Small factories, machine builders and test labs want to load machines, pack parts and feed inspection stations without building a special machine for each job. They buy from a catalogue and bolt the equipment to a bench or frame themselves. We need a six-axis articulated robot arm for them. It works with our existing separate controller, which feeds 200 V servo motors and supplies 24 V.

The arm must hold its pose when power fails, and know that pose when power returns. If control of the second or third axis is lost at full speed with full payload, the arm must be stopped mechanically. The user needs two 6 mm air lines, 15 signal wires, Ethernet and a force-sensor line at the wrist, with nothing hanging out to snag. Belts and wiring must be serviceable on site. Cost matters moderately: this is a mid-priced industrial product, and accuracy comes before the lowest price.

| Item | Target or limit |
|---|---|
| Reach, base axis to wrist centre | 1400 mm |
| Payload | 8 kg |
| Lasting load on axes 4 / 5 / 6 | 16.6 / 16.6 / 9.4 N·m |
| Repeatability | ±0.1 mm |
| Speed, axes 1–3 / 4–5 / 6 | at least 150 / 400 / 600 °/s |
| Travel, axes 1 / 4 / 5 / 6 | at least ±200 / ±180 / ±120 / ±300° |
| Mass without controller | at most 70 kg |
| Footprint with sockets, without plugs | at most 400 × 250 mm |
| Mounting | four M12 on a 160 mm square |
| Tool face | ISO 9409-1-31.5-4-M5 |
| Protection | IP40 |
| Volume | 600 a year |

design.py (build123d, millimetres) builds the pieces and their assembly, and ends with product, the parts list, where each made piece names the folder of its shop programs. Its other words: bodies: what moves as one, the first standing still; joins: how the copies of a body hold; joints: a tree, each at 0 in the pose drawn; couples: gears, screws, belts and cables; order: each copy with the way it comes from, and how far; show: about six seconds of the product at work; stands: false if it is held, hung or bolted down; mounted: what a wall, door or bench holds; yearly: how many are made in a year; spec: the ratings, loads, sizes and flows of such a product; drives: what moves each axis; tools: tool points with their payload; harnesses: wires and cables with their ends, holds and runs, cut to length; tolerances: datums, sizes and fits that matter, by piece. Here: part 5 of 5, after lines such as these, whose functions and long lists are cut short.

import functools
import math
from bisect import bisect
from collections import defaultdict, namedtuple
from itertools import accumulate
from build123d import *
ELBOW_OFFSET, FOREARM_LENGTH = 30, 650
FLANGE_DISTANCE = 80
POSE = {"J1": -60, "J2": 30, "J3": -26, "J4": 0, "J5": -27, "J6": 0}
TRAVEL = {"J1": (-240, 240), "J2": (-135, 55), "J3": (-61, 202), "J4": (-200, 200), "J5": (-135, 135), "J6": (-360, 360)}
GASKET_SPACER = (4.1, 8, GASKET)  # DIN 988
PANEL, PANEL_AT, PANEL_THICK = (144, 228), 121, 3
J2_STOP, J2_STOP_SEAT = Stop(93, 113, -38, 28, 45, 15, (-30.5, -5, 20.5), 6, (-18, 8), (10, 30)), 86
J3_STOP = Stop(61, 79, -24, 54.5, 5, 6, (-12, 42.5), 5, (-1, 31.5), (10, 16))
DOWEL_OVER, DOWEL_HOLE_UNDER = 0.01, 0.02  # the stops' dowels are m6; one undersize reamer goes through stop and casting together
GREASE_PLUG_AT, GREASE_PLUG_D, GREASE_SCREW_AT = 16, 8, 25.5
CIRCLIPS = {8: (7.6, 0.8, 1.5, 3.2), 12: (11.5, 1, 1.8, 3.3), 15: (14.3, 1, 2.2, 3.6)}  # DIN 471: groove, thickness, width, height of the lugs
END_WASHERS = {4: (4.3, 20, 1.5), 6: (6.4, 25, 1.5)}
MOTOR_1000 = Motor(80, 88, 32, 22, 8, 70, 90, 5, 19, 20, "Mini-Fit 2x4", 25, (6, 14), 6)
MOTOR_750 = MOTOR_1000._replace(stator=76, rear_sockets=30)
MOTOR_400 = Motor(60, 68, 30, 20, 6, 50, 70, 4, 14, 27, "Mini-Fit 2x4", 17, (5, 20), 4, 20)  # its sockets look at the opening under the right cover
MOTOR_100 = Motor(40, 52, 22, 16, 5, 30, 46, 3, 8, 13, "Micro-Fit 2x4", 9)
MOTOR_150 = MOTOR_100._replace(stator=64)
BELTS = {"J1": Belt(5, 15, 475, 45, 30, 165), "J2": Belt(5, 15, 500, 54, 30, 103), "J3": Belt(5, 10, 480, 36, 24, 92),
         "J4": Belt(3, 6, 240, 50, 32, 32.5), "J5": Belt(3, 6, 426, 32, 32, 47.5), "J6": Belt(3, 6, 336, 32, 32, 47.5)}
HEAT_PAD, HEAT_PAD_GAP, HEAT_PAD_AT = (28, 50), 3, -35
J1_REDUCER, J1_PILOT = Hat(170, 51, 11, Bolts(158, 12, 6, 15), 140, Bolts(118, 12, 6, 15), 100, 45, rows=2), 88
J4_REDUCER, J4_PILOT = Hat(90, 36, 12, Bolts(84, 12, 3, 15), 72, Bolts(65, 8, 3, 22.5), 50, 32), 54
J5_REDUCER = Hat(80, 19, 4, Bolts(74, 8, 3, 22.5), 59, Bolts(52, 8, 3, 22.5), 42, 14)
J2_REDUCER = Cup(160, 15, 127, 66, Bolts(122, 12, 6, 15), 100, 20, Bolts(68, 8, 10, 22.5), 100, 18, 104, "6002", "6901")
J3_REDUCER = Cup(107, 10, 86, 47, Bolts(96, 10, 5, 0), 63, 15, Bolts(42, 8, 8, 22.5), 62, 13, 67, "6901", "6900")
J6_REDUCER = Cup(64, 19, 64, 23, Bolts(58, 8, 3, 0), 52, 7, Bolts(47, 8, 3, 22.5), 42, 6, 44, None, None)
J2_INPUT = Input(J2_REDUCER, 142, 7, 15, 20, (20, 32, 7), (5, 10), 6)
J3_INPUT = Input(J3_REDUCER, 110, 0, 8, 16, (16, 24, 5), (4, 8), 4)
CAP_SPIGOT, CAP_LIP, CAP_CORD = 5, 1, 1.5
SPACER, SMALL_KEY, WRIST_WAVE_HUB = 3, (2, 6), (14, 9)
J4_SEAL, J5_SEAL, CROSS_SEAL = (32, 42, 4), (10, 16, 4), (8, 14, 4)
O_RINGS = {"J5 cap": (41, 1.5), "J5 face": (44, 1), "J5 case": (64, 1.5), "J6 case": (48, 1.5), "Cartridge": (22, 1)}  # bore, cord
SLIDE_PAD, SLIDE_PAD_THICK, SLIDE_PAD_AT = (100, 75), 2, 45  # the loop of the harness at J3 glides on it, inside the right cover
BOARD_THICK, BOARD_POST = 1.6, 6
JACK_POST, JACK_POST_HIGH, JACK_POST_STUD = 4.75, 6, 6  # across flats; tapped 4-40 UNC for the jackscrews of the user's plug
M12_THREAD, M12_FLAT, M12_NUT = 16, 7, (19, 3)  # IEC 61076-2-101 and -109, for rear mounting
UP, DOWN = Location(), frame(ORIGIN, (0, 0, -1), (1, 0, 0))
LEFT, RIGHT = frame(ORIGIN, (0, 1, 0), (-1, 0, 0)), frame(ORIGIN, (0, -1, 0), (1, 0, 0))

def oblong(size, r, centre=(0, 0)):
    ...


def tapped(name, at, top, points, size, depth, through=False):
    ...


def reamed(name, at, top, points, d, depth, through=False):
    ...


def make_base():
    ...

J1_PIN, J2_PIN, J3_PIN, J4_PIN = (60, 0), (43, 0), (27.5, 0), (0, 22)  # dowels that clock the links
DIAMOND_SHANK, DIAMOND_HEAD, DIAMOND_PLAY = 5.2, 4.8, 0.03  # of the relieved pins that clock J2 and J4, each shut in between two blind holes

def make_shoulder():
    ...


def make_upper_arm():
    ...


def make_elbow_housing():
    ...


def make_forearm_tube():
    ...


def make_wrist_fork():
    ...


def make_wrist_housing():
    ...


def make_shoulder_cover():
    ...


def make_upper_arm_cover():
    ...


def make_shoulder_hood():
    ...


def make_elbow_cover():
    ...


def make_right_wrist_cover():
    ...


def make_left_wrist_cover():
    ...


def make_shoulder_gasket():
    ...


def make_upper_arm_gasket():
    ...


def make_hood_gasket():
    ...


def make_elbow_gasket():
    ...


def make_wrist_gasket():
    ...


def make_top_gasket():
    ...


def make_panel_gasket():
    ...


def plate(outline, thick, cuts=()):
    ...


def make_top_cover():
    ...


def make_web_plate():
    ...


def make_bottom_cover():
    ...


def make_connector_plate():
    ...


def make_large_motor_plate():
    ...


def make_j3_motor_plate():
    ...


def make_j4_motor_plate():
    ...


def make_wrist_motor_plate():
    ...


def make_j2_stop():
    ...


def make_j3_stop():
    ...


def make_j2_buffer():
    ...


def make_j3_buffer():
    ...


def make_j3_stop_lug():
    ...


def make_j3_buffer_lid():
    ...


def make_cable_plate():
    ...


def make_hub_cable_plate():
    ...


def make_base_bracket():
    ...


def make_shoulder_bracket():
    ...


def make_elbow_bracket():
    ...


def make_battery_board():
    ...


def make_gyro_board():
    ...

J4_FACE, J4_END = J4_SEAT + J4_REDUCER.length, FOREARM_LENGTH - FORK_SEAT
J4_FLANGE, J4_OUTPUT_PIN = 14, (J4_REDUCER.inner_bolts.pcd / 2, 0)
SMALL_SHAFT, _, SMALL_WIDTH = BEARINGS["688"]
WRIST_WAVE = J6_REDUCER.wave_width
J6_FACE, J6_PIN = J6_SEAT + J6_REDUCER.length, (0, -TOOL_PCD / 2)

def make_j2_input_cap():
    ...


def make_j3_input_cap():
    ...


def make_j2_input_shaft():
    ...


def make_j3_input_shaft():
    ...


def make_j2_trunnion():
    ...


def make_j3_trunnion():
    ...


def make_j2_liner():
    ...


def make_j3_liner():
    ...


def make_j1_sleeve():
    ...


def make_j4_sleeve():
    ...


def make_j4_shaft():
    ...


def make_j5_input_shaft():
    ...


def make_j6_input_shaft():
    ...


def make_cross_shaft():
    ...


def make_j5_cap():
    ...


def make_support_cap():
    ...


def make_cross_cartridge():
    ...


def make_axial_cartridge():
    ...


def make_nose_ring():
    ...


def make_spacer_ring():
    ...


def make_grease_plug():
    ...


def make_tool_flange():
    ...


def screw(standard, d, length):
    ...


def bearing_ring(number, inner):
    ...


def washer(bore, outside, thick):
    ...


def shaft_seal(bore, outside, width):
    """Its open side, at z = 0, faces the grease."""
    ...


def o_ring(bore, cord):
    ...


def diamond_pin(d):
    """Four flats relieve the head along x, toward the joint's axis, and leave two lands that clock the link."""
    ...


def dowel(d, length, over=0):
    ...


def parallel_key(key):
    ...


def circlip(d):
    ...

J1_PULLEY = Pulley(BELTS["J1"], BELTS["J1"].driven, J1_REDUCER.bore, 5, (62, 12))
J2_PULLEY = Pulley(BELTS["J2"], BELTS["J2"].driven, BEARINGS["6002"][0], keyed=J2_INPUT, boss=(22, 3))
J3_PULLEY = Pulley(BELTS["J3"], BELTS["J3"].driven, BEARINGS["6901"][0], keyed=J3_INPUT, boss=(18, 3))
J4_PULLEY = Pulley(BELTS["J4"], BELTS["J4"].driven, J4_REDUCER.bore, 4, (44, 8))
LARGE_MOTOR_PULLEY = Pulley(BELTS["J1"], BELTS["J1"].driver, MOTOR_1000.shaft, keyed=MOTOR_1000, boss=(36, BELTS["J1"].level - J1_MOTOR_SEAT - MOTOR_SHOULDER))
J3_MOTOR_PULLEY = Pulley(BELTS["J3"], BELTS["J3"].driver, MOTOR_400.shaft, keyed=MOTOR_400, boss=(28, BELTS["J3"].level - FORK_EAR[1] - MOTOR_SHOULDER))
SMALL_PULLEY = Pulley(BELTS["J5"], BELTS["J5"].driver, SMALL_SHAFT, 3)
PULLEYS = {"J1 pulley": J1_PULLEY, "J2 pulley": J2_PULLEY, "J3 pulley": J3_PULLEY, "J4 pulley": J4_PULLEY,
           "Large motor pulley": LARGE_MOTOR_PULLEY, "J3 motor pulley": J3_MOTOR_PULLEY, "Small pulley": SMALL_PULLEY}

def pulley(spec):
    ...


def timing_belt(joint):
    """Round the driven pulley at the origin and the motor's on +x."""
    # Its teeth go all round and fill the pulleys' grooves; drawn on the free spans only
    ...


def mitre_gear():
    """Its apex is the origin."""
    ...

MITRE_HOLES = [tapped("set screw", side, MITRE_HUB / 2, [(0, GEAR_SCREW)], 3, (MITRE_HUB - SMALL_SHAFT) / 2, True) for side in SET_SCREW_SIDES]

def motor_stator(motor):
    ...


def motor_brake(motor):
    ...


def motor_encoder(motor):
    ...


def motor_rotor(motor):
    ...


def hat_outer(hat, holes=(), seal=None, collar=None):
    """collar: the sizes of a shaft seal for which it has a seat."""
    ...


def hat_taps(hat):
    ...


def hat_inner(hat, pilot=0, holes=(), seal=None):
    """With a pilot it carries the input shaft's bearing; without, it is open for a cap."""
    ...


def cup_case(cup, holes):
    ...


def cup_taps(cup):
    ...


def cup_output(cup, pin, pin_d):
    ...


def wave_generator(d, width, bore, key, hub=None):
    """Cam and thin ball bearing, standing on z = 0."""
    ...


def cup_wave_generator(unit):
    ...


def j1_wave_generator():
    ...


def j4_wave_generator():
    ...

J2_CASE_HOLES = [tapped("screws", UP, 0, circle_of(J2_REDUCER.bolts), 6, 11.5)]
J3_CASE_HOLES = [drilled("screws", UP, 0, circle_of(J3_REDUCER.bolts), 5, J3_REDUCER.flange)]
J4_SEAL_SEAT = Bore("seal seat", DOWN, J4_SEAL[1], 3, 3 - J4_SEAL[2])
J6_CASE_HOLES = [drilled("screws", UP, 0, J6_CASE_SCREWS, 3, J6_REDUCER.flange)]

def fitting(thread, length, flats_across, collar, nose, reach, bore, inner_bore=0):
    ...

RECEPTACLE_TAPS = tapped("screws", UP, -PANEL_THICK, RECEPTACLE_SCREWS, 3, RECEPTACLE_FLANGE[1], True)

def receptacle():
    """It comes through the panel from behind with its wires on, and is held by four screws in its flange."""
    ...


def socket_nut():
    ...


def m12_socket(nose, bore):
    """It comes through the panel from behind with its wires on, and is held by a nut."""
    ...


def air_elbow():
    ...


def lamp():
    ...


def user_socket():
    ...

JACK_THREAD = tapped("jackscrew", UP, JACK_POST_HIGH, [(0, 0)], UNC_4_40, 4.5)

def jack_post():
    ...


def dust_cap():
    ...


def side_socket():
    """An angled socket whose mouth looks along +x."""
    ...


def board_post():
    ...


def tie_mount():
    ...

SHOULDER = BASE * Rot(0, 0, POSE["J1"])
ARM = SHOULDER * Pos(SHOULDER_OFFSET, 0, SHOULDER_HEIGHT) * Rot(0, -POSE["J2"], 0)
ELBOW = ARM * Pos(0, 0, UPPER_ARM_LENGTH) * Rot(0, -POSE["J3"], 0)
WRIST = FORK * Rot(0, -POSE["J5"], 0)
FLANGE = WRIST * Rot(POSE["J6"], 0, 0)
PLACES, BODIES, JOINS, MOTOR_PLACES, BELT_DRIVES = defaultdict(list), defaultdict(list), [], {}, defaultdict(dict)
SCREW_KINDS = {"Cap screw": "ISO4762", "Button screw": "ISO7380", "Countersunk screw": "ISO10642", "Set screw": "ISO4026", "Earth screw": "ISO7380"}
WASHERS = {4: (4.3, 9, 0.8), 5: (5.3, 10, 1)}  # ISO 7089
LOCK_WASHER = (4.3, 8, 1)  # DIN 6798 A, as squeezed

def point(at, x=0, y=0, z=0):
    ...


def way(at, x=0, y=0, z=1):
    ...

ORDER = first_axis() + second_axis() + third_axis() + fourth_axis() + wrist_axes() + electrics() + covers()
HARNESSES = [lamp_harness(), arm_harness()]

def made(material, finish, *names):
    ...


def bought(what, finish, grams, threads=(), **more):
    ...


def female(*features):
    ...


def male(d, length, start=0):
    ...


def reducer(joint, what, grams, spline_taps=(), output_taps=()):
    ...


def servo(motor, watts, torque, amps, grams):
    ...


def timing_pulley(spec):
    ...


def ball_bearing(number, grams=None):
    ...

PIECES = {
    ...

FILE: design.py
    **made("alloy steel 42CrMo4", "steel", "J2 input shaft", "J3 input shaft", "J5 input shaft", "J6 input shaft", "Cross shaft"),
    **made("steel C45", "blackened steel", "J2 trunnion", "J3 trunnion", "J3 stop lug"),
    **made("steel C45", "nickel", "Tool flange"),
    **made("stainless steel 303", "stainless steel", "Spacer ring"),
    **made("acetal (POM)", "white plastic", "J1 sleeve", "J2 liner", "J3 liner", "J4 sleeve"),
    **made("FR4", "green", "Battery board", "Gyro board"),
    **made("mild steel S235", "zinc steel", "J3 buffer lid"),
    **servo(MOTOR_1000, 1000, 3.2, 5.7, (1900, 650, 650, 150)), **servo(MOTOR_750, 750, 2.4, 4.1, (1600, 550, 650, 150)),
    **servo(MOTOR_400, 400, 1.3, 2.4, (850, 280, 350, 90)), **servo(MOTOR_150, 150, 0.48, 1.6, (370, 100, 130, 40)),
    **servo(MOTOR_100, 100, 0.32, 1.1, (290, 80, 130, 40)),
    **reducer("J1", "strain wave reducer size 40, 120:1, sealed hollow-shaft unit with two-row crossed roller bearing for 1360 N m of tilt", (2900, 3770, 1600), hat_taps(J1_REDUCER)),
    **reducer("J2", "strain wave reducer size 40, 120:1, cup unit with crossed roller bearing", (3000, 1200, 800), J2_CASE_HOLES, cup_taps(J2_REDUCER)),
    **reducer("J3", "strain wave reducer size 25, 120:1, cup unit with crossed roller bearing", (950, 330, 220), (), cup_taps(J3_REDUCER)),
    **reducer("J4", "strain wave reducer size 20, 50:1, hollow-shaft unit with crossed roller bearing and shielded input bearings, without input seals",
              (550, 600, 230), hat_taps(J4_REDUCER)),
    **reducer("J5", "strain wave reducer size 17, 80:1, flat hat unit with crossed roller bearing", (140, 260, 50), hat_taps(J5_REDUCER)),
    **reducer("J6", "strain wave reducer size 17, 50:1, flat cup unit with crossed roller bearing", (270, 140, 50), (), cup_taps(J6_REDUCER)),
    **{f"{joint} belt": bought(f"timing belt HTD {b.length}-{b.pitch}M-{b.width}", "black rubber", round(b.length * b.width * b.pitch / 1300), material="rubber CR")
       for joint, b in BELTS.items()},
    **{name: timing_pulley(spec) for name, spec in PULLEYS.items()},
    **ball_bearing("688"), **ball_bearing("6900"), **ball_bearing("6901"), **ball_bearing("6002"), **ball_bearing("6805"),
    **ball_bearing("MR105", 1.3), **ball_bearing("6811", 83), **ball_bearing("6813", 125), **ball_bearing("6816", 150),
    "Mitre gear": bought("mitre bevel gear, module 1, 20 teeth, hardened, bore 8", "blackened steel", 13, female(*MITRE_HOLES), material="steel"),
    "J2 shaft seal": bought("radial shaft seal 20 x 32 x 7 NBR", "black rubber", 6, material="rubber NBR"),
    "J3 shaft seal": bought("radial shaft seal 16 x 24 x 5 NBR", "black rubber", 3, material="rubber NBR"),
    "J4 shaft seal": bought("low-friction sealing ring G 32 x 42 x 4 NBR, springless", "black rubber", 3.7, material="rubber NBR"),
    "J5 shaft seal": bought("radial shaft seal 10 x 16 x 4 NBR, springless", "black rubber", 1.5, material="rubber NBR"),
    "Cross shaft seal": bought("radial shaft seal 8 x 14 x 4 NBR, springless", "black rubber", 1.2, material="rubber NBR"),
    **{f"{name} O-ring": {"bought": f"ORING {bore}x{cord}"} for name, (bore, cord) in O_RINGS.items()},
    **{f"Circlip {d}": bought(f"circlip DIN 471 {d} x {sizes[1]}", "blackened steel", round(d * d / 350, 1), material="spring steel", flexible=True)
       for d, sizes in CIRCLIPS.items()},
    "J2 O-ring": {"bought": "ORING 101x1.5"}, "J3 O-ring": {"bought": "ORING 64x1.5"}, "Plug O-ring": {"bought": "ORING 6x1"},
    **{f"Diamond pin {d}x10": bought(f"hardened diamond locating pin, {d} x 10, ground to {d + DOWEL_OVER} at the shank and {d - DIAMOND_PLAY} at the head", "steel", round(d * d * 0.055, 1), material="steel") for d in (3, 5)},
    **{f"Dowel {d}x{length}": {"bought": f"ISO2338 {d}x{length}"} for d, length in ((3, 10), (5, 10))},
    **{f"Dowel {d}x{length}": bought(f"hardened dowel pin ISO 8734, {d} m6 x {length}", "steel", round(d * d * length * 0.0062), material="steel")
       for d, length in (J2_STOP.dowel, J3_STOP.dowel)},
    **{f"Key {w}x{length}": bought(f"parallel key DIN 6885 A {w} x {w} x {length}", "steel", round(w * w * length * 0.007, 1), material="steel")
       for w, length in (J2_INPUT.key, J3_INPUT.key, SMALL_KEY, MOTOR_1000.key, MOTOR_400.key)},
    **{f"Washer M{size}": {"bought": f"ISO7089 M{size}"} for size in WASHERS},
    **{f"End washer M{size}": bought("wide washer {} x {} x {}".format(*sizes), "zinc steel", size / 2, material="steel") for size, sizes in END_WASHERS.items()},
    **{name: {"bought": f"{SCREW_KINDS[kind]} {size}", "finish": "zinc steel" if kind == "Earth screw" else "blackened steel"}
       for name in PLACES for kind, _, size in [name.rpartition(" ")] if kind in SCREW_KINDS},
    "Gasket spacer": bought("shim ring DIN 988 4 x 8 x 1", "steel", 0.3, material="steel"),
    "Earth lock washer": bought("serrated lock washer DIN 6798 A 4.3", "zinc steel", 0.2, material="steel"),
    "Heat pad": bought("self-adhesive heat-conducting gap pad 28 x 50 x 4, 3 W/m K", "grey rubber", 16, material="silicone"),  # drawn as squeezed
    "Slide pad": bought("self-adhesive UHMW-PE glide pad 100 x 75 x 2", "white plastic", 14),
    "Tie mount": bought("self-adhesive cable tie mount 19 x 19", "white plastic", 1, material="PA6"),
    "Board post": bought("hexagon spacer M3 x 6, male and female", "brass", 1.3, male(3, 6) + female(tapped("screw", UP, BOARD_POST, [(0, 0)], 3, 5.4))),
    "Lamp": bought("LED indicator lamp 24 V 0.5 W, orange, M12 x 1, with leads", "#e0621e plastic", 8, male(12, 12)),
    "Air elbow": bought("push-in bulkhead swivel elbow for 6 mm tube, M12 x 1, 1 MPa", "light grey plastic", 14, male(12, 8)),
    "Air union": bought("push-in bulkhead union for 6 mm tube, M12 x 1, 1 MPa", "nickel", 16, male(12, 14)),
    "User socket": bought("D-sub 15 panel socket with a 2 mm pin header on its back", "nickel", 9),
    "Jack post": bought("D-sub jack post, 4-40 UNC inside, stud M3 x 6", "nickel", 1.1, male(3, JACK_POST_STUD) + female(JACK_THREAD), material="brass"),
    "Dust cap": bought("dust cap for D-sub 15", "grey plastic", 4, material="TPE"),
    "Side socket": bought("angled shielded data socket, 8 contacts, with mounting foot and a 2 mm pin header", "black plastic", 9),
    "Power socket": bought("flange receptacle MIL-DTL-5015 28-16, 20 contacts, 500 V 13 A, tapped flange", "black paint", 85, female(RECEPTACLE_TAPS)),
    "Signal socket": bought("flange receptacle MIL-DTL-5015 28-21, 37 contacts, keyed W, tapped flange", "black paint", 95, female(RECEPTACLE_TAPS)),
    "Data socket": bought("M12 X-coded panel socket, 8 contacts, rear mounting, M16 x 1.5", "nickel", 18, male(M12_THREAD, PANEL_THICK, 6)),
    "Brake release socket": bought("M12 A-coded panel socket, 8 contacts, 30 V 2 A, rear mounting, M16 x 1.5", "nickel", 18, male(M12_THREAD, PANEL_THICK, 6)),
    "Socket nut": bought("flat lock nut M16 x 1.5, 19 across flats", "nickel", 3, female(tapped("thread", UP, M12_NUT[1], [(0, 0)], M12_THREAD, M12_NUT[1]))),
}

# Each axis: its two links, its frame and direction, the reducer's ratio, and N m rated, N m peak and degrees a second at the joint.
# Rated is the lesser of the motor's lasting torque through belt and reducer at 73% and what the reducer bears on average.
# The two springless seals of J4 take about 0.1 of the 0.75 N m that its belt brings, which leaves 24 N m at the joint; it is used to 18.
AXES = {"J1": ("base", "shoulder", SHOULDER, (0, 0, 1), -120, 178, 459, 200),
        "J2": ("shoulder", "upper arm", ARM, (0, -1, 0), -120, 370, 800, 166.6),
        "J3": ("upper arm", "elbow", ELBOW, (0, -1, 0), -120, 140, 217, 200),
        "J4": ("elbow", "fork", ELBOW * Pos(J4_FACE, 0, ELBOW_OFFSET), (1, 0, 0), 51, 18, 55, 450),
        "J5": ("fork", "wrist", WRIST, (0, -1, 0), -80, 18, 38, 450),
        "J6": ("wrist", "flange", FLANGE * Pos(J6_FACE, 0, 0), (1, 0, 0), -50, 11, 23, 720)}
JOINTS, COUPLES, DRIVES = [], [], []

for joint, (fixed, moving, at, axis, ratio, rated, peak, speed) in AXES.items():
    drive, belted = BELT_DRIVES[joint], "J6 cross shaft" if joint == "J6" else f"{joint} input"
    hinge = {"type": "hinge", "on": fixed, "at": point(at), "axis": way(at, *axis)}
    JOINTS += [{"name": joint, **hinge, "moves": moving, "range": [end - POSE[joint] for end in TRAVEL[joint]]},
               {"name": f"{joint} input", **hinge, "moves": f"{joint} input"},
               {"name": f"{joint} rotor", "type": "hinge", "on": "fork" if joint == "J6" else fixed, "moves": f"{joint} rotor",
                "at": point(MOTOR_PLACES[joint]), "axis": way(MOTOR_PLACES[joint])}]
    COUPLES.append({"follows": f"{joint} input", "drive": joint, "ratio": ratio, "unit": True,
                    "between": [f"{joint} wave generator-1", f"{joint} {'flexspline' if ratio < 0 else 'circular spline'}-1"]})
    if joint == "J6":
        # The J6 motor stands on the fork, so it must also follow J5, turn for turn, to keep the flange still.
        JOINTS.append({"name": belted, "type": "hinge", "on": "wrist", "moves": belted, "at": point(WRIST), "axis": way(WRIST * RIGHT)})
        COUPLES.append({"follows": belted, "drive": "J6 input", "ratio": -1, "between": ["Mitre gear-2", "Mitre gear-1"]})
    COUPLES.append({"follows": f"{joint} rotor", "drive": belted, "between": drive["driver"] + drive["driven"], "belt": drive["belt"][0]})
    DRIVES.append({"joint": joint, "by": drive["case"][:1] + drive["rotor"], "rated": rated, "peak": peak, "speed": speed, "brake": True,
                   **({"with": "J5"} if joint == "J6" else {})})


def move(seconds, **angles):
    return {"move": {joint: angle - POSE[joint] for joint, angle in angles.items()}, "seconds": seconds}


def copies(piece, shape):
    return [place * shape for place in PLACES[piece]]


if __name__ == "__main__":
    assembly = Compound(children=[
        *copies("Base", make_base()),  # Base
        *copies("Shoulder", make_shoulder()),  # Shoulder
        *copies("Upper arm", make_upper_arm()),  # Upper arm
        *copies("Elbow housing", make_elbow_housing()),  # Elbow housing
        *copies("Forearm tube", make_forearm_tube()),  # Forearm tube
        *copies("Wrist fork", make_wrist_fork()),  # Wrist fork
        *copies("Wrist housing", make_wrist_housing()),  # Wrist housing
        *copies("Shoulder cover", make_shoulder_cover()),  # Shoulder cover
        *copies("Shoulder hood", make_shoulder_hood()),  # Shoulder hood
        *copies("Upper arm cover", make_upper_arm_cover()),  # Upper arm cover
        *copies("Elbow cover", make_elbow_cover()),  # Elbow cover
        *copies("Left wrist cover", make_left_wrist_cover()),  # Left wrist cover
        *copies("Right wrist cover", make_right_wrist_cover()),  # Right wrist cover
        *copies("Shoulder gasket", make_shoulder_gasket()),  # Shoulder gasket
        *copies("Hood gasket", make_hood_gasket()),  # Hood gasket
        *copies("Upper arm gasket", make_upper_arm_gasket()),  # Upper arm gasket
        *copies("Elbow gasket", make_elbow_gasket()),  # Elbow gasket
        *copies("Wrist gasket", make_wrist_gasket()),  # Wrist gasket
        *copies("Top gasket", make_top_gasket()),  # Top gasket
        *copies("Panel gasket", make_panel_gasket()),  # Panel gasket
        *copies("Top cover", make_top_cover()),  # Top cover
        *copies("Web plate", make_web_plate()),  # Web plate
        *copies("Bottom cover", make_bottom_cover()),  # Bottom cover
        *copies("Cable plate", make_cable_plate()),  # Cable plate
        *copies("Hub cable plate", make_hub_cable_plate()),  # Hub cable plate
        *copies("Base bracket", make_base_bracket()),  # Base bracket
        *copies("Shoulder bracket", make_shoulder_bracket()),  # Shoulder bracket
        *copies("Elbow bracket", make_elbow_bracket()),  # Elbow bracket
        *copies("Connector plate", make_connector_plate()),  # Connector plate
        *copies("Large motor plate", make_large_motor_plate()),  # Large motor plate
        *copies("J3 motor plate", make_j3_motor_plate()),  # J3 motor plate
        *copies("J4 motor plate", make_j4_motor_plate()),  # J4 motor plate
        *copies("Wrist motor plate", make_wrist_motor_plate()),  # Wrist motor plate
        *copies("J2 stop", make_j2_stop()),  # J2 stop
        *copies("J3 stop", make_j3_stop()),  # J3 stop
        *copies("J3 stop lug", make_j3_stop_lug()),  # J3 stop lug
        *copies("J2 buffer", make_j2_buffer()),  # J2 buffer
        *copies("J3 buffer", make_j3_buffer()),  # J3 buffer
        *copies("J3 buffer lid", make_j3_buffer_lid()),  # J3 buffer lid
        *copies("J2 input cap", make_j2_input_cap()),  # J2 input cap
        *copies("J3 input cap", make_j3_input_cap()),  # J3 input cap
        *copies("J4 shaft", make_j4_shaft()),  # J4 shaft
        *copies("Nose ring", make_nose_ring()),  # Nose ring
        *copies("J5 cap", make_j5_cap()),  # J5 cap
        *copies("Support cap", make_support_cap()),  # Support cap
        *copies("Cross cartridge", make_cross_cartridge()),  # Cross cartridge
        *copies("Axial cartridge", make_axial_cartridge()),  # Axial cartridge
        *copies("Grease plug", make_grease_plug()),  # Grease plug
        *copies("J1 pulley", pulley(J1_PULLEY)),  # J1 pulley
        *copies("J2 pulley", pulley(J2_PULLEY)),  # J2 pulley
        *copies("J3 pulley", pulley(J3_PULLEY)),  # J3 pulley
        *copies("J4 pulley", pulley(J4_PULLEY)),  # J4 pulley
        *copies("Large motor pulley", pulley(LARGE_MOTOR_PULLEY)),  # Large motor pulley
        *copies("J3 motor pulley", pulley(J3_MOTOR_PULLEY)),  # J3 motor pulley
        *copies("Small pulley", pulley(SMALL_PULLEY)),  # Small pulley
        *copies("J2 input shaft", make_j2_input_shaft()),  # J2 input shaft
        *copies("J3 input shaft", make_j3_input_shaft()),  # J3 input shaft
        *copies("J5 input shaft", make_j5_input_shaft()),  # J5 input shaft
        *copies("J6 input shaft", make_j6_input_shaft()),  # J6 input shaft
        *copies("Cross shaft", make_cross_shaft()),  # Cross shaft
        *copies("J2 trunnion", make_j2_trunnion()),  # J2 trunnion
        *copies("J3 trunnion", make_j3_trunnion()),  # J3 trunnion
        *copies("Tool flange", make_tool_flange()),  # Tool flange
        *copies("Spacer ring", make_spacer_ring()),  # Spacer ring
        *copies("J4 sleeve", make_j4_sleeve()),  # J4 sleeve
        *copies("J1 sleeve", make_j1_sleeve()),  # J1 sleeve
        *copies("J2 liner", make_j2_liner()),  # J2 liner
        *copies("J3 liner", make_j3_liner()),  # J3 liner
        *copies("Battery board", make_battery_board()),  # Battery board
        *copies("Gyro board", make_gyro_board()),  # Gyro board
        *copies("Air elbow", air_elbow()),  # Air elbow
        *copies("Air union", fitting(12, 14, 14, 4, 11, 13, 6, 4)),  # Air union
        *copies("Bearing 6002 inner ring", bearing_ring("6002", inner=True)),  # Bearing 6002 inner ring
        *copies("Bearing 6002 outer ring", bearing_ring("6002", inner=False)),  # Bearing 6002 outer ring
        *copies("Bearing 6805 inner ring", bearing_ring("6805", inner=True)),  # Bearing 6805 inner ring
        *copies("Bearing 6805 outer ring", bearing_ring("6805", inner=False)),  # Bearing 6805 outer ring
        *copies("Bearing 6811 inner ring", bearing_ring("6811", inner=True)),  # Bearing 6811 inner ring
        *copies("Bearing 6811 outer ring", bearing_ring("6811", inner=False)),  # Bearing 6811 outer ring
        *copies("Bearing 6813 inner ring", bearing_ring("6813", inner=True)),  # Bearing 6813 inner ring
        *copies("Bearing 6813 outer ring", bearing_ring("6813", inner=False)),  # Bearing 6813 outer ring
        *copies("Bearing 6816 inner ring", bearing_ring("6816", inner=True)),  # Bearing 6816 inner ring
        *copies("Bearing 6816 outer ring", bearing_ring("6816", inner=False)),  # Bearing 6816 outer ring
        *copies("Bearing 688 inner ring", bearing_ring("688", inner=True)),  # Bearing 688 inner ring
        *copies("Bearing 688 outer ring", bearing_ring("688", inner=False)),  # Bearing 688 outer ring
        *copies("Bearing 6900 inner ring", bearing_ring("6900", inner=True)),  # Bearing 6900 inner ring
        *copies("Bearing 6900 outer ring", bearing_ring("6900", inner=False)),  # Bearing 6900 outer ring
        *copies("Bearing 6901 inner ring", bearing_ring("6901", inner=True)),  # Bearing 6901 inner ring
        *copies("Bearing 6901 outer ring", bearing_ring("6901", inner=False)),  # Bearing 6901 outer ring
        *copies("Bearing MR105 inner ring", bearing_ring("MR105", inner=True)),  # Bearing MR105 inner ring
        *copies("Bearing MR105 outer ring", bearing_ring("MR105", inner=False)),  # Bearing MR105 outer ring
        *copies("Board post", board_post()),  # Board post
        *copies("Brake release socket", m12_socket(12, 9)),  # Brake release socket
        *copies("Cartridge O-ring", o_ring(*O_RINGS["Cartridge"])),  # Cartridge O-ring
        *copies("Circlip 8", circlip(8)),  # Circlip 8
        *copies("Circlip 12", circlip(12)),  # Circlip 12
        *copies("Circlip 15", circlip(15)),  # Circlip 15
        *copies("Cross shaft seal", shaft_seal(*CROSS_SEAL)),  # Cross shaft seal
        *copies("Data socket", m12_socket(13.5, 11)),  # Data socket
        *copies("Diamond pin 3x10", diamond_pin(3)),  # Diamond pin 3x10
        *copies("Diamond pin 5x10", diamond_pin(5)),  # Diamond pin 5x10
        *copies("Dowel 3x10", dowel(3, 10)),  # Dowel 3x10
        *copies("Dowel 5x10", dowel(5, 10)),  # Dowel 5x10
        *copies("Dowel 10x16", dowel(*J3_STOP.dowel, DOWEL_OVER)),  # Dowel 10x16
        *copies("Dowel 10x30", dowel(*J2_STOP.dowel, DOWEL_OVER)),  # Dowel 10x30
        *copies("Dust cap", dust_cap()),  # Dust cap
        *copies("Earth lock washer", washer(*LOCK_WASHER)),  # Earth lock washer
        *copies("End washer M4", washer(*END_WASHERS[4])),  # End washer M4
        *copies("End washer M6", washer(*END_WASHERS[6])),  # End washer M6
        *copies("Gasket spacer", washer(*GASKET_SPACER)),  # Gasket spacer
        *copies("Heat pad", plate(oblong(HEAT_PAD, 0), HEAT_PAD_GAP)),  # Heat pad
        *copies("Slide pad", plate(oblong(SLIDE_PAD, 5), SLIDE_PAD_THICK)),  # Slide pad
        *copies("Jack post", jack_post()),  # Jack post
        *copies("J1 belt", timing_belt("J1")),  # J1 belt
        *copies("J1 circular spline", hat_inner(J1_REDUCER, J1_PILOT)),  # J1 circular spline
        *copies("J1 flexspline", hat_outer(J1_REDUCER, [reamed("dowel", UP, J1_REDUCER.length, [J1_PIN], 5, 5)])),  # J1 flexspline
        *copies("J1 wave generator", j1_wave_generator()),  # J1 wave generator
        *copies("J2 O-ring", o_ring(J2_REDUCER.pilot - 2 * CAP_CORD, CAP_CORD)),  # J2 O-ring
        *copies("J2 belt", timing_belt("J2")),  # J2 belt
        *copies("J2 circular spline", cup_case(J2_REDUCER, J2_CASE_HOLES)),  # J2 circular spline
        *copies("J2 flexspline", cup_output(J2_REDUCER, J2_PIN, 5)),  # J2 flexspline
        *copies("J2 shaft seal", shaft_seal(*J2_INPUT.seal)),  # J2 shaft seal
        *copies("J2 wave generator", cup_wave_generator(J2_INPUT)),  # J2 wave generator
        *copies("J3 O-ring", o_ring(J3_REDUCER.pilot - 2 * CAP_CORD, CAP_CORD)),  # J3 O-ring
        *copies("J3 belt", timing_belt("J3")),  # J3 belt
        *copies("J3 circular spline", cup_case(J3_REDUCER, J3_CASE_HOLES)),  # J3 circular spline
        *copies("J3 flexspline", cup_output(J3_REDUCER, J3_PIN, 5)),  # J3 flexspline
        *copies("J3 shaft seal", shaft_seal(*J3_INPUT.seal)),  # J3 shaft seal
        *copies("J3 wave generator", cup_wave_generator(J3_INPUT)),  # J3 wave generator
        *copies("J4 belt", timing_belt("J4")),  # J4 belt
        *copies("J4 circular spline", hat_inner(J4_REDUCER, J4_PILOT, [reamed("dowel", DOWN, 0, [J4_OUTPUT_PIN], 3, 5), J4_SEAL_SEAT])),  # J4 circular spline
        *copies("J4 flexspline", hat_outer(J4_REDUCER, collar=J4_SEAL)),  # J4 flexspline
        *copies("J4 shaft seal", shaft_seal(*J4_SEAL)),  # J4 shaft seal
        *copies("J4 wave generator", j4_wave_generator()),  # J4 wave generator
        *copies("J5 belt", timing_belt("J5")),  # J5 belt
        *copies("J5 circular spline", hat_inner(J5_REDUCER, seal="J5 face")),  # J5 circular spline
        *copies("J5 flexspline", hat_outer(J5_REDUCER, seal="J5 case")),  # J5 flexspline
        *copies("J5 cap O-ring", o_ring(*O_RINGS["J5 cap"])),  # J5 cap O-ring
        *copies("J5 case O-ring", o_ring(*O_RINGS["J5 case"])),  # J5 case O-ring
        *copies("J5 face O-ring", o_ring(*O_RINGS["J5 face"])),  # J5 face O-ring
        *copies("J5 shaft seal", shaft_seal(*J5_SEAL)),  # J5 shaft seal
        *copies("J5 wave generator", wave_generator(J5_REDUCER.wave_d, WRIST_WAVE, SMALL_SHAFT, SMALL_KEY, WRIST_WAVE_HUB)),  # J5 wave generator
        *copies("J6 case O-ring", o_ring(*O_RINGS["J6 case"])),  # J6 case O-ring
        *copies("J6 belt", timing_belt("J6")),  # J6 belt
        *copies("J6 circular spline", cup_case(J6_REDUCER, J6_CASE_HOLES)),  # J6 circular spline
        *copies("J6 flexspline", cup_output(J6_REDUCER, J6_PIN, 3)),  # J6 flexspline
        *copies("J6 wave generator", wave_generator(J6_REDUCER.wave_d, WRIST_WAVE, SMALL_SHAFT, SMALL_KEY, WRIST_WAVE_HUB)),  # J6 wave generator
        *copies("Key 2x6", parallel_key((2, 6))),  # Key 2x6
        *copies("Key 4x8", parallel_key((4, 8))),  # Key 4x8
        *copies("Key 5x10", parallel_key((5, 10))),  # Key 5x10
        *copies("Key 5x20", parallel_key((5, 20))),  # Key 5x20
        *copies("Key 6x14", parallel_key((6, 14))),  # Key 6x14
        *copies("Lamp", lamp()),  # Lamp
        *copies("Mitre gear", mitre_gear()),  # Mitre gear
        *copies("Motor 100 W brake", motor_brake(MOTOR_100)),  # Motor 100 W brake
        *copies("Motor 100 W encoder", motor_encoder(MOTOR_100)),  # Motor 100 W encoder
        *copies("Motor 100 W rotor", motor_rotor(MOTOR_100)),  # Motor 100 W rotor
        *copies("Motor 100 W stator", motor_stator(MOTOR_100)),  # Motor 100 W stator
        *copies("Motor 1000 W brake", motor_brake(MOTOR_1000)),  # Motor 1000 W brake
        *copies("Motor 1000 W encoder", motor_encoder(MOTOR_1000)),  # Motor 1000 W encoder
        *copies("Motor 1000 W rotor", motor_rotor(MOTOR_1000)),  # Motor 1000 W rotor
        *copies("Motor 1000 W stator", motor_stator(MOTOR_1000)),  # Motor 1000 W stator
        *copies("Motor 150 W brake", motor_brake(MOTOR_150)),  # Motor 150 W brake
        *copies("Motor 150 W encoder", motor_encoder(MOTOR_150)),  # Motor 150 W encoder
        *copies("Motor 150 W rotor", motor_rotor(MOTOR_150)),  # Motor 150 W rotor
        *copies("Motor 150 W stator", motor_stator(MOTOR_150)),  # Motor 150 W stator
        *copies("Motor 400 W brake", motor_brake(MOTOR_400)),  # Motor 400 W brake
        *copies("Motor 400 W encoder", motor_encoder(MOTOR_400)),  # Motor 400 W encoder
        *copies("Motor 400 W rotor", motor_rotor(MOTOR_400)),  # Motor 400 W rotor
        *copies("Motor 400 W stator", motor_stator(MOTOR_400)),  # Motor 400 W stator
        *copies("Motor 750 W brake", motor_brake(MOTOR_750)),  # Motor 750 W brake
        *copies("Motor 750 W encoder", motor_encoder(MOTOR_750)),  # Motor 750 W encoder
        *copies("Motor 750 W rotor", motor_rotor(MOTOR_750)),  # Motor 750 W rotor
        *copies("Motor 750 W stator", motor_stator(MOTOR_750)),  # Motor 750 W stator
        *copies("Plug O-ring", o_ring(GREASE_PLUG_D - 2, 1)),  # Plug O-ring
        *copies("Power socket", receptacle()),  # Power socket
        *copies("Side socket", side_socket()),  # Side socket
        *copies("Signal socket", receptacle()),  # Signal socket
        *copies("Socket nut", socket_nut()),  # Socket nut
        *copies("Tie mount", tie_mount()),  # Tie mount
        *copies("User socket", user_socket()),  # User socket
        *copies("Washer M4", washer(*WASHERS[4])),  # Washer M4
        *copies("Washer M5", washer(*WASHERS[5])),  # Washer M5
        *copies("Button screw M3x16", screw("ISO7380", 3, 16)),  # Button screw M3x16
        *copies("Button screw M3x6", screw("ISO7380", 3, 6)),  # Button screw M3x6
        *copies("Button screw M3x8", screw("ISO7380", 3, 8)),  # Button screw M3x8
        *copies("Button screw M4x10", screw("ISO7380", 4, 10)),  # Button screw M4x10
        *copies("Button screw M4x12", screw("ISO7380", 4, 12)),  # Button screw M4x12
        *copies("Button screw M4x16", screw("ISO7380", 4, 16)),  # Button screw M4x16
        *copies("Button screw M4x20", screw("ISO7380", 4, 20)),  # Button screw M4x20
        *copies("Button screw M4x25", screw("ISO7380", 4, 25)),  # Button screw M4x25
        *copies("Button screw M4x8", screw("ISO7380", 4, 8)),  # Button screw M4x8
        *copies("Button screw M5x12", screw("ISO7380", 5, 12)),  # Button screw M5x12
        *copies("Button screw M6x12", screw("ISO7380", 6, 12)),  # Button screw M6x12
        *copies("Cap screw M10x30", screw("ISO4762", 10, 30)),  # Cap screw M10x30
        *copies("Cap screw M3x10", screw("ISO4762", 3, 10)),  # Cap screw M3x10
        *copies("Cap screw M3x20", screw("ISO4762", 3, 20)),  # Cap screw M3x20
        *copies("Cap screw M3x25", screw("ISO4762", 3, 25)),  # Cap screw M3x25
        *copies("Cap screw M3x30", screw("ISO4762", 3, 30)),  # Cap screw M3x30
        *copies("Cap screw M3x8", screw("ISO4762", 3, 8)),  # Cap screw M3x8
        *copies("Cap screw M4x10", screw("ISO4762", 4, 10)),  # Cap screw M4x10
        *copies("Cap screw M4x12", screw("ISO4762", 4, 12)),  # Cap screw M4x12
        *copies("Cap screw M5x14", screw("ISO4762", 5, 14)),  # Cap screw M5x14
        *copies("Cap screw M5x16", screw("ISO4762", 5, 16)),  # Cap screw M5x16
        *copies("Cap screw M5x20", screw("ISO4762", 5, 20)),  # Cap screw M5x20
        *copies("Cap screw M5x25", screw("ISO4762", 5, 25)),  # Cap screw M5x25
        *copies("Cap screw M6x20", screw("ISO4762", 6, 20)),  # Cap screw M6x20
        *copies("Cap screw M6x25", screw("ISO4762", 6, 25)),  # Cap screw M6x25
        *copies("Cap screw M6x50", screw("ISO4762", 6, 50)),  # Cap screw M6x50
        *copies("Cap screw M8x20", screw("ISO4762", 8, 20)),  # Cap screw M8x20
        *copies("Countersunk screw M3x8", screw("ISO10642", 3, 8)),  # Countersunk screw M3x8
        *copies("Countersunk screw M5x16", screw("ISO10642", 5, 16)),  # Countersunk screw M5x16
        *copies("Countersunk screw M6x30", screw("ISO10642", 6, 30)),  # Countersunk screw M6x30
        *copies("Countersunk screw M6x45", screw("ISO10642", 6, 45)),  # Countersunk screw M6x45
        *copies("Earth screw M4x6", screw("ISO7380", 4, 6)),  # Earth screw M4x6
        *copies("Earth screw M4x8", screw("ISO7380", 4, 8)),  # Earth screw M4x8
        *copies("Set screw M3x4", screw("ISO4026", 3, 4)),  # Set screw M3x4
        *copies("Set screw M4x6", screw("ISO4026", 4, 6)),  # Set screw M4x6
        *copies("Set screw M5x8", screw("ISO4026", 5, 8)),  # Set screw M5x8
        *copies("Set screw M8x8", screw("ISO4026", 8, 8)),  # Set screw M8x8
    ])

product = {
    "name": "Six-axis robot arm, 1400 mm reach, 8 kg",
    "yearly": 600,
    "pieces": PIECES,
    "bodies": dict(BODIES),
    "joins": JOINS,
    "joints": JOINTS,
    "couples": COUPLES,
    "drives": DRIVES,
    "tools": [{"on": "Tool flange-1", "at": point(FLANGE, FLANGE_DISTANCE), "payload_kg": 8}],
    "harnesses": HARNESSES,
    "order": ORDER,
    "tolerances": {"together": [["Upper arm", "J2 stop"], ["Elbow housing", "J3 stop"]],
                   # The jig for the J6 dowel's hole is centred on the flange's pilot.
                   "Tool flange": {"features": [{"at": point(UP, *J6_PIN, J6_FACE + 3), "size": "H7", "position": 0.02}]}},
    "stands": False,
    "mounted": ["Base-1"],
    "show": [move(1.3, J1=-70, J2=-35, J3=-5, J4=0, J5=-50, J6=0),
             move(0.8, J1=-55, J2=0, J3=0, J4=0, J5=-90, J6=90),
             move(1.4, J1=40, J2=10, J3=25, J4=120, J5=60, J6=180),
             move(1.3, J1=70, J2=-40, J3=0, J4=0, J5=-50, J6=-190),
             move(1.5, **POSE)],
    "spec": {"grams": 63000, "ip": 40, "mates": [["Tool flange-1", "PCD 31.5"], ["Base-1", "holes 160"]],
             "loads": [{"on": "Tool flange-1", "newtons": 80, "way": [0, 0, -1], "at": point(FLANGE, FLANGE_DISTANCE)},
                       {"joint": "J4", "newton_metres": 16.6}, {"joint": "J5", "newton_metres": 16.6}, {"joint": "J6", "newton_metres": 9.4}]},
}
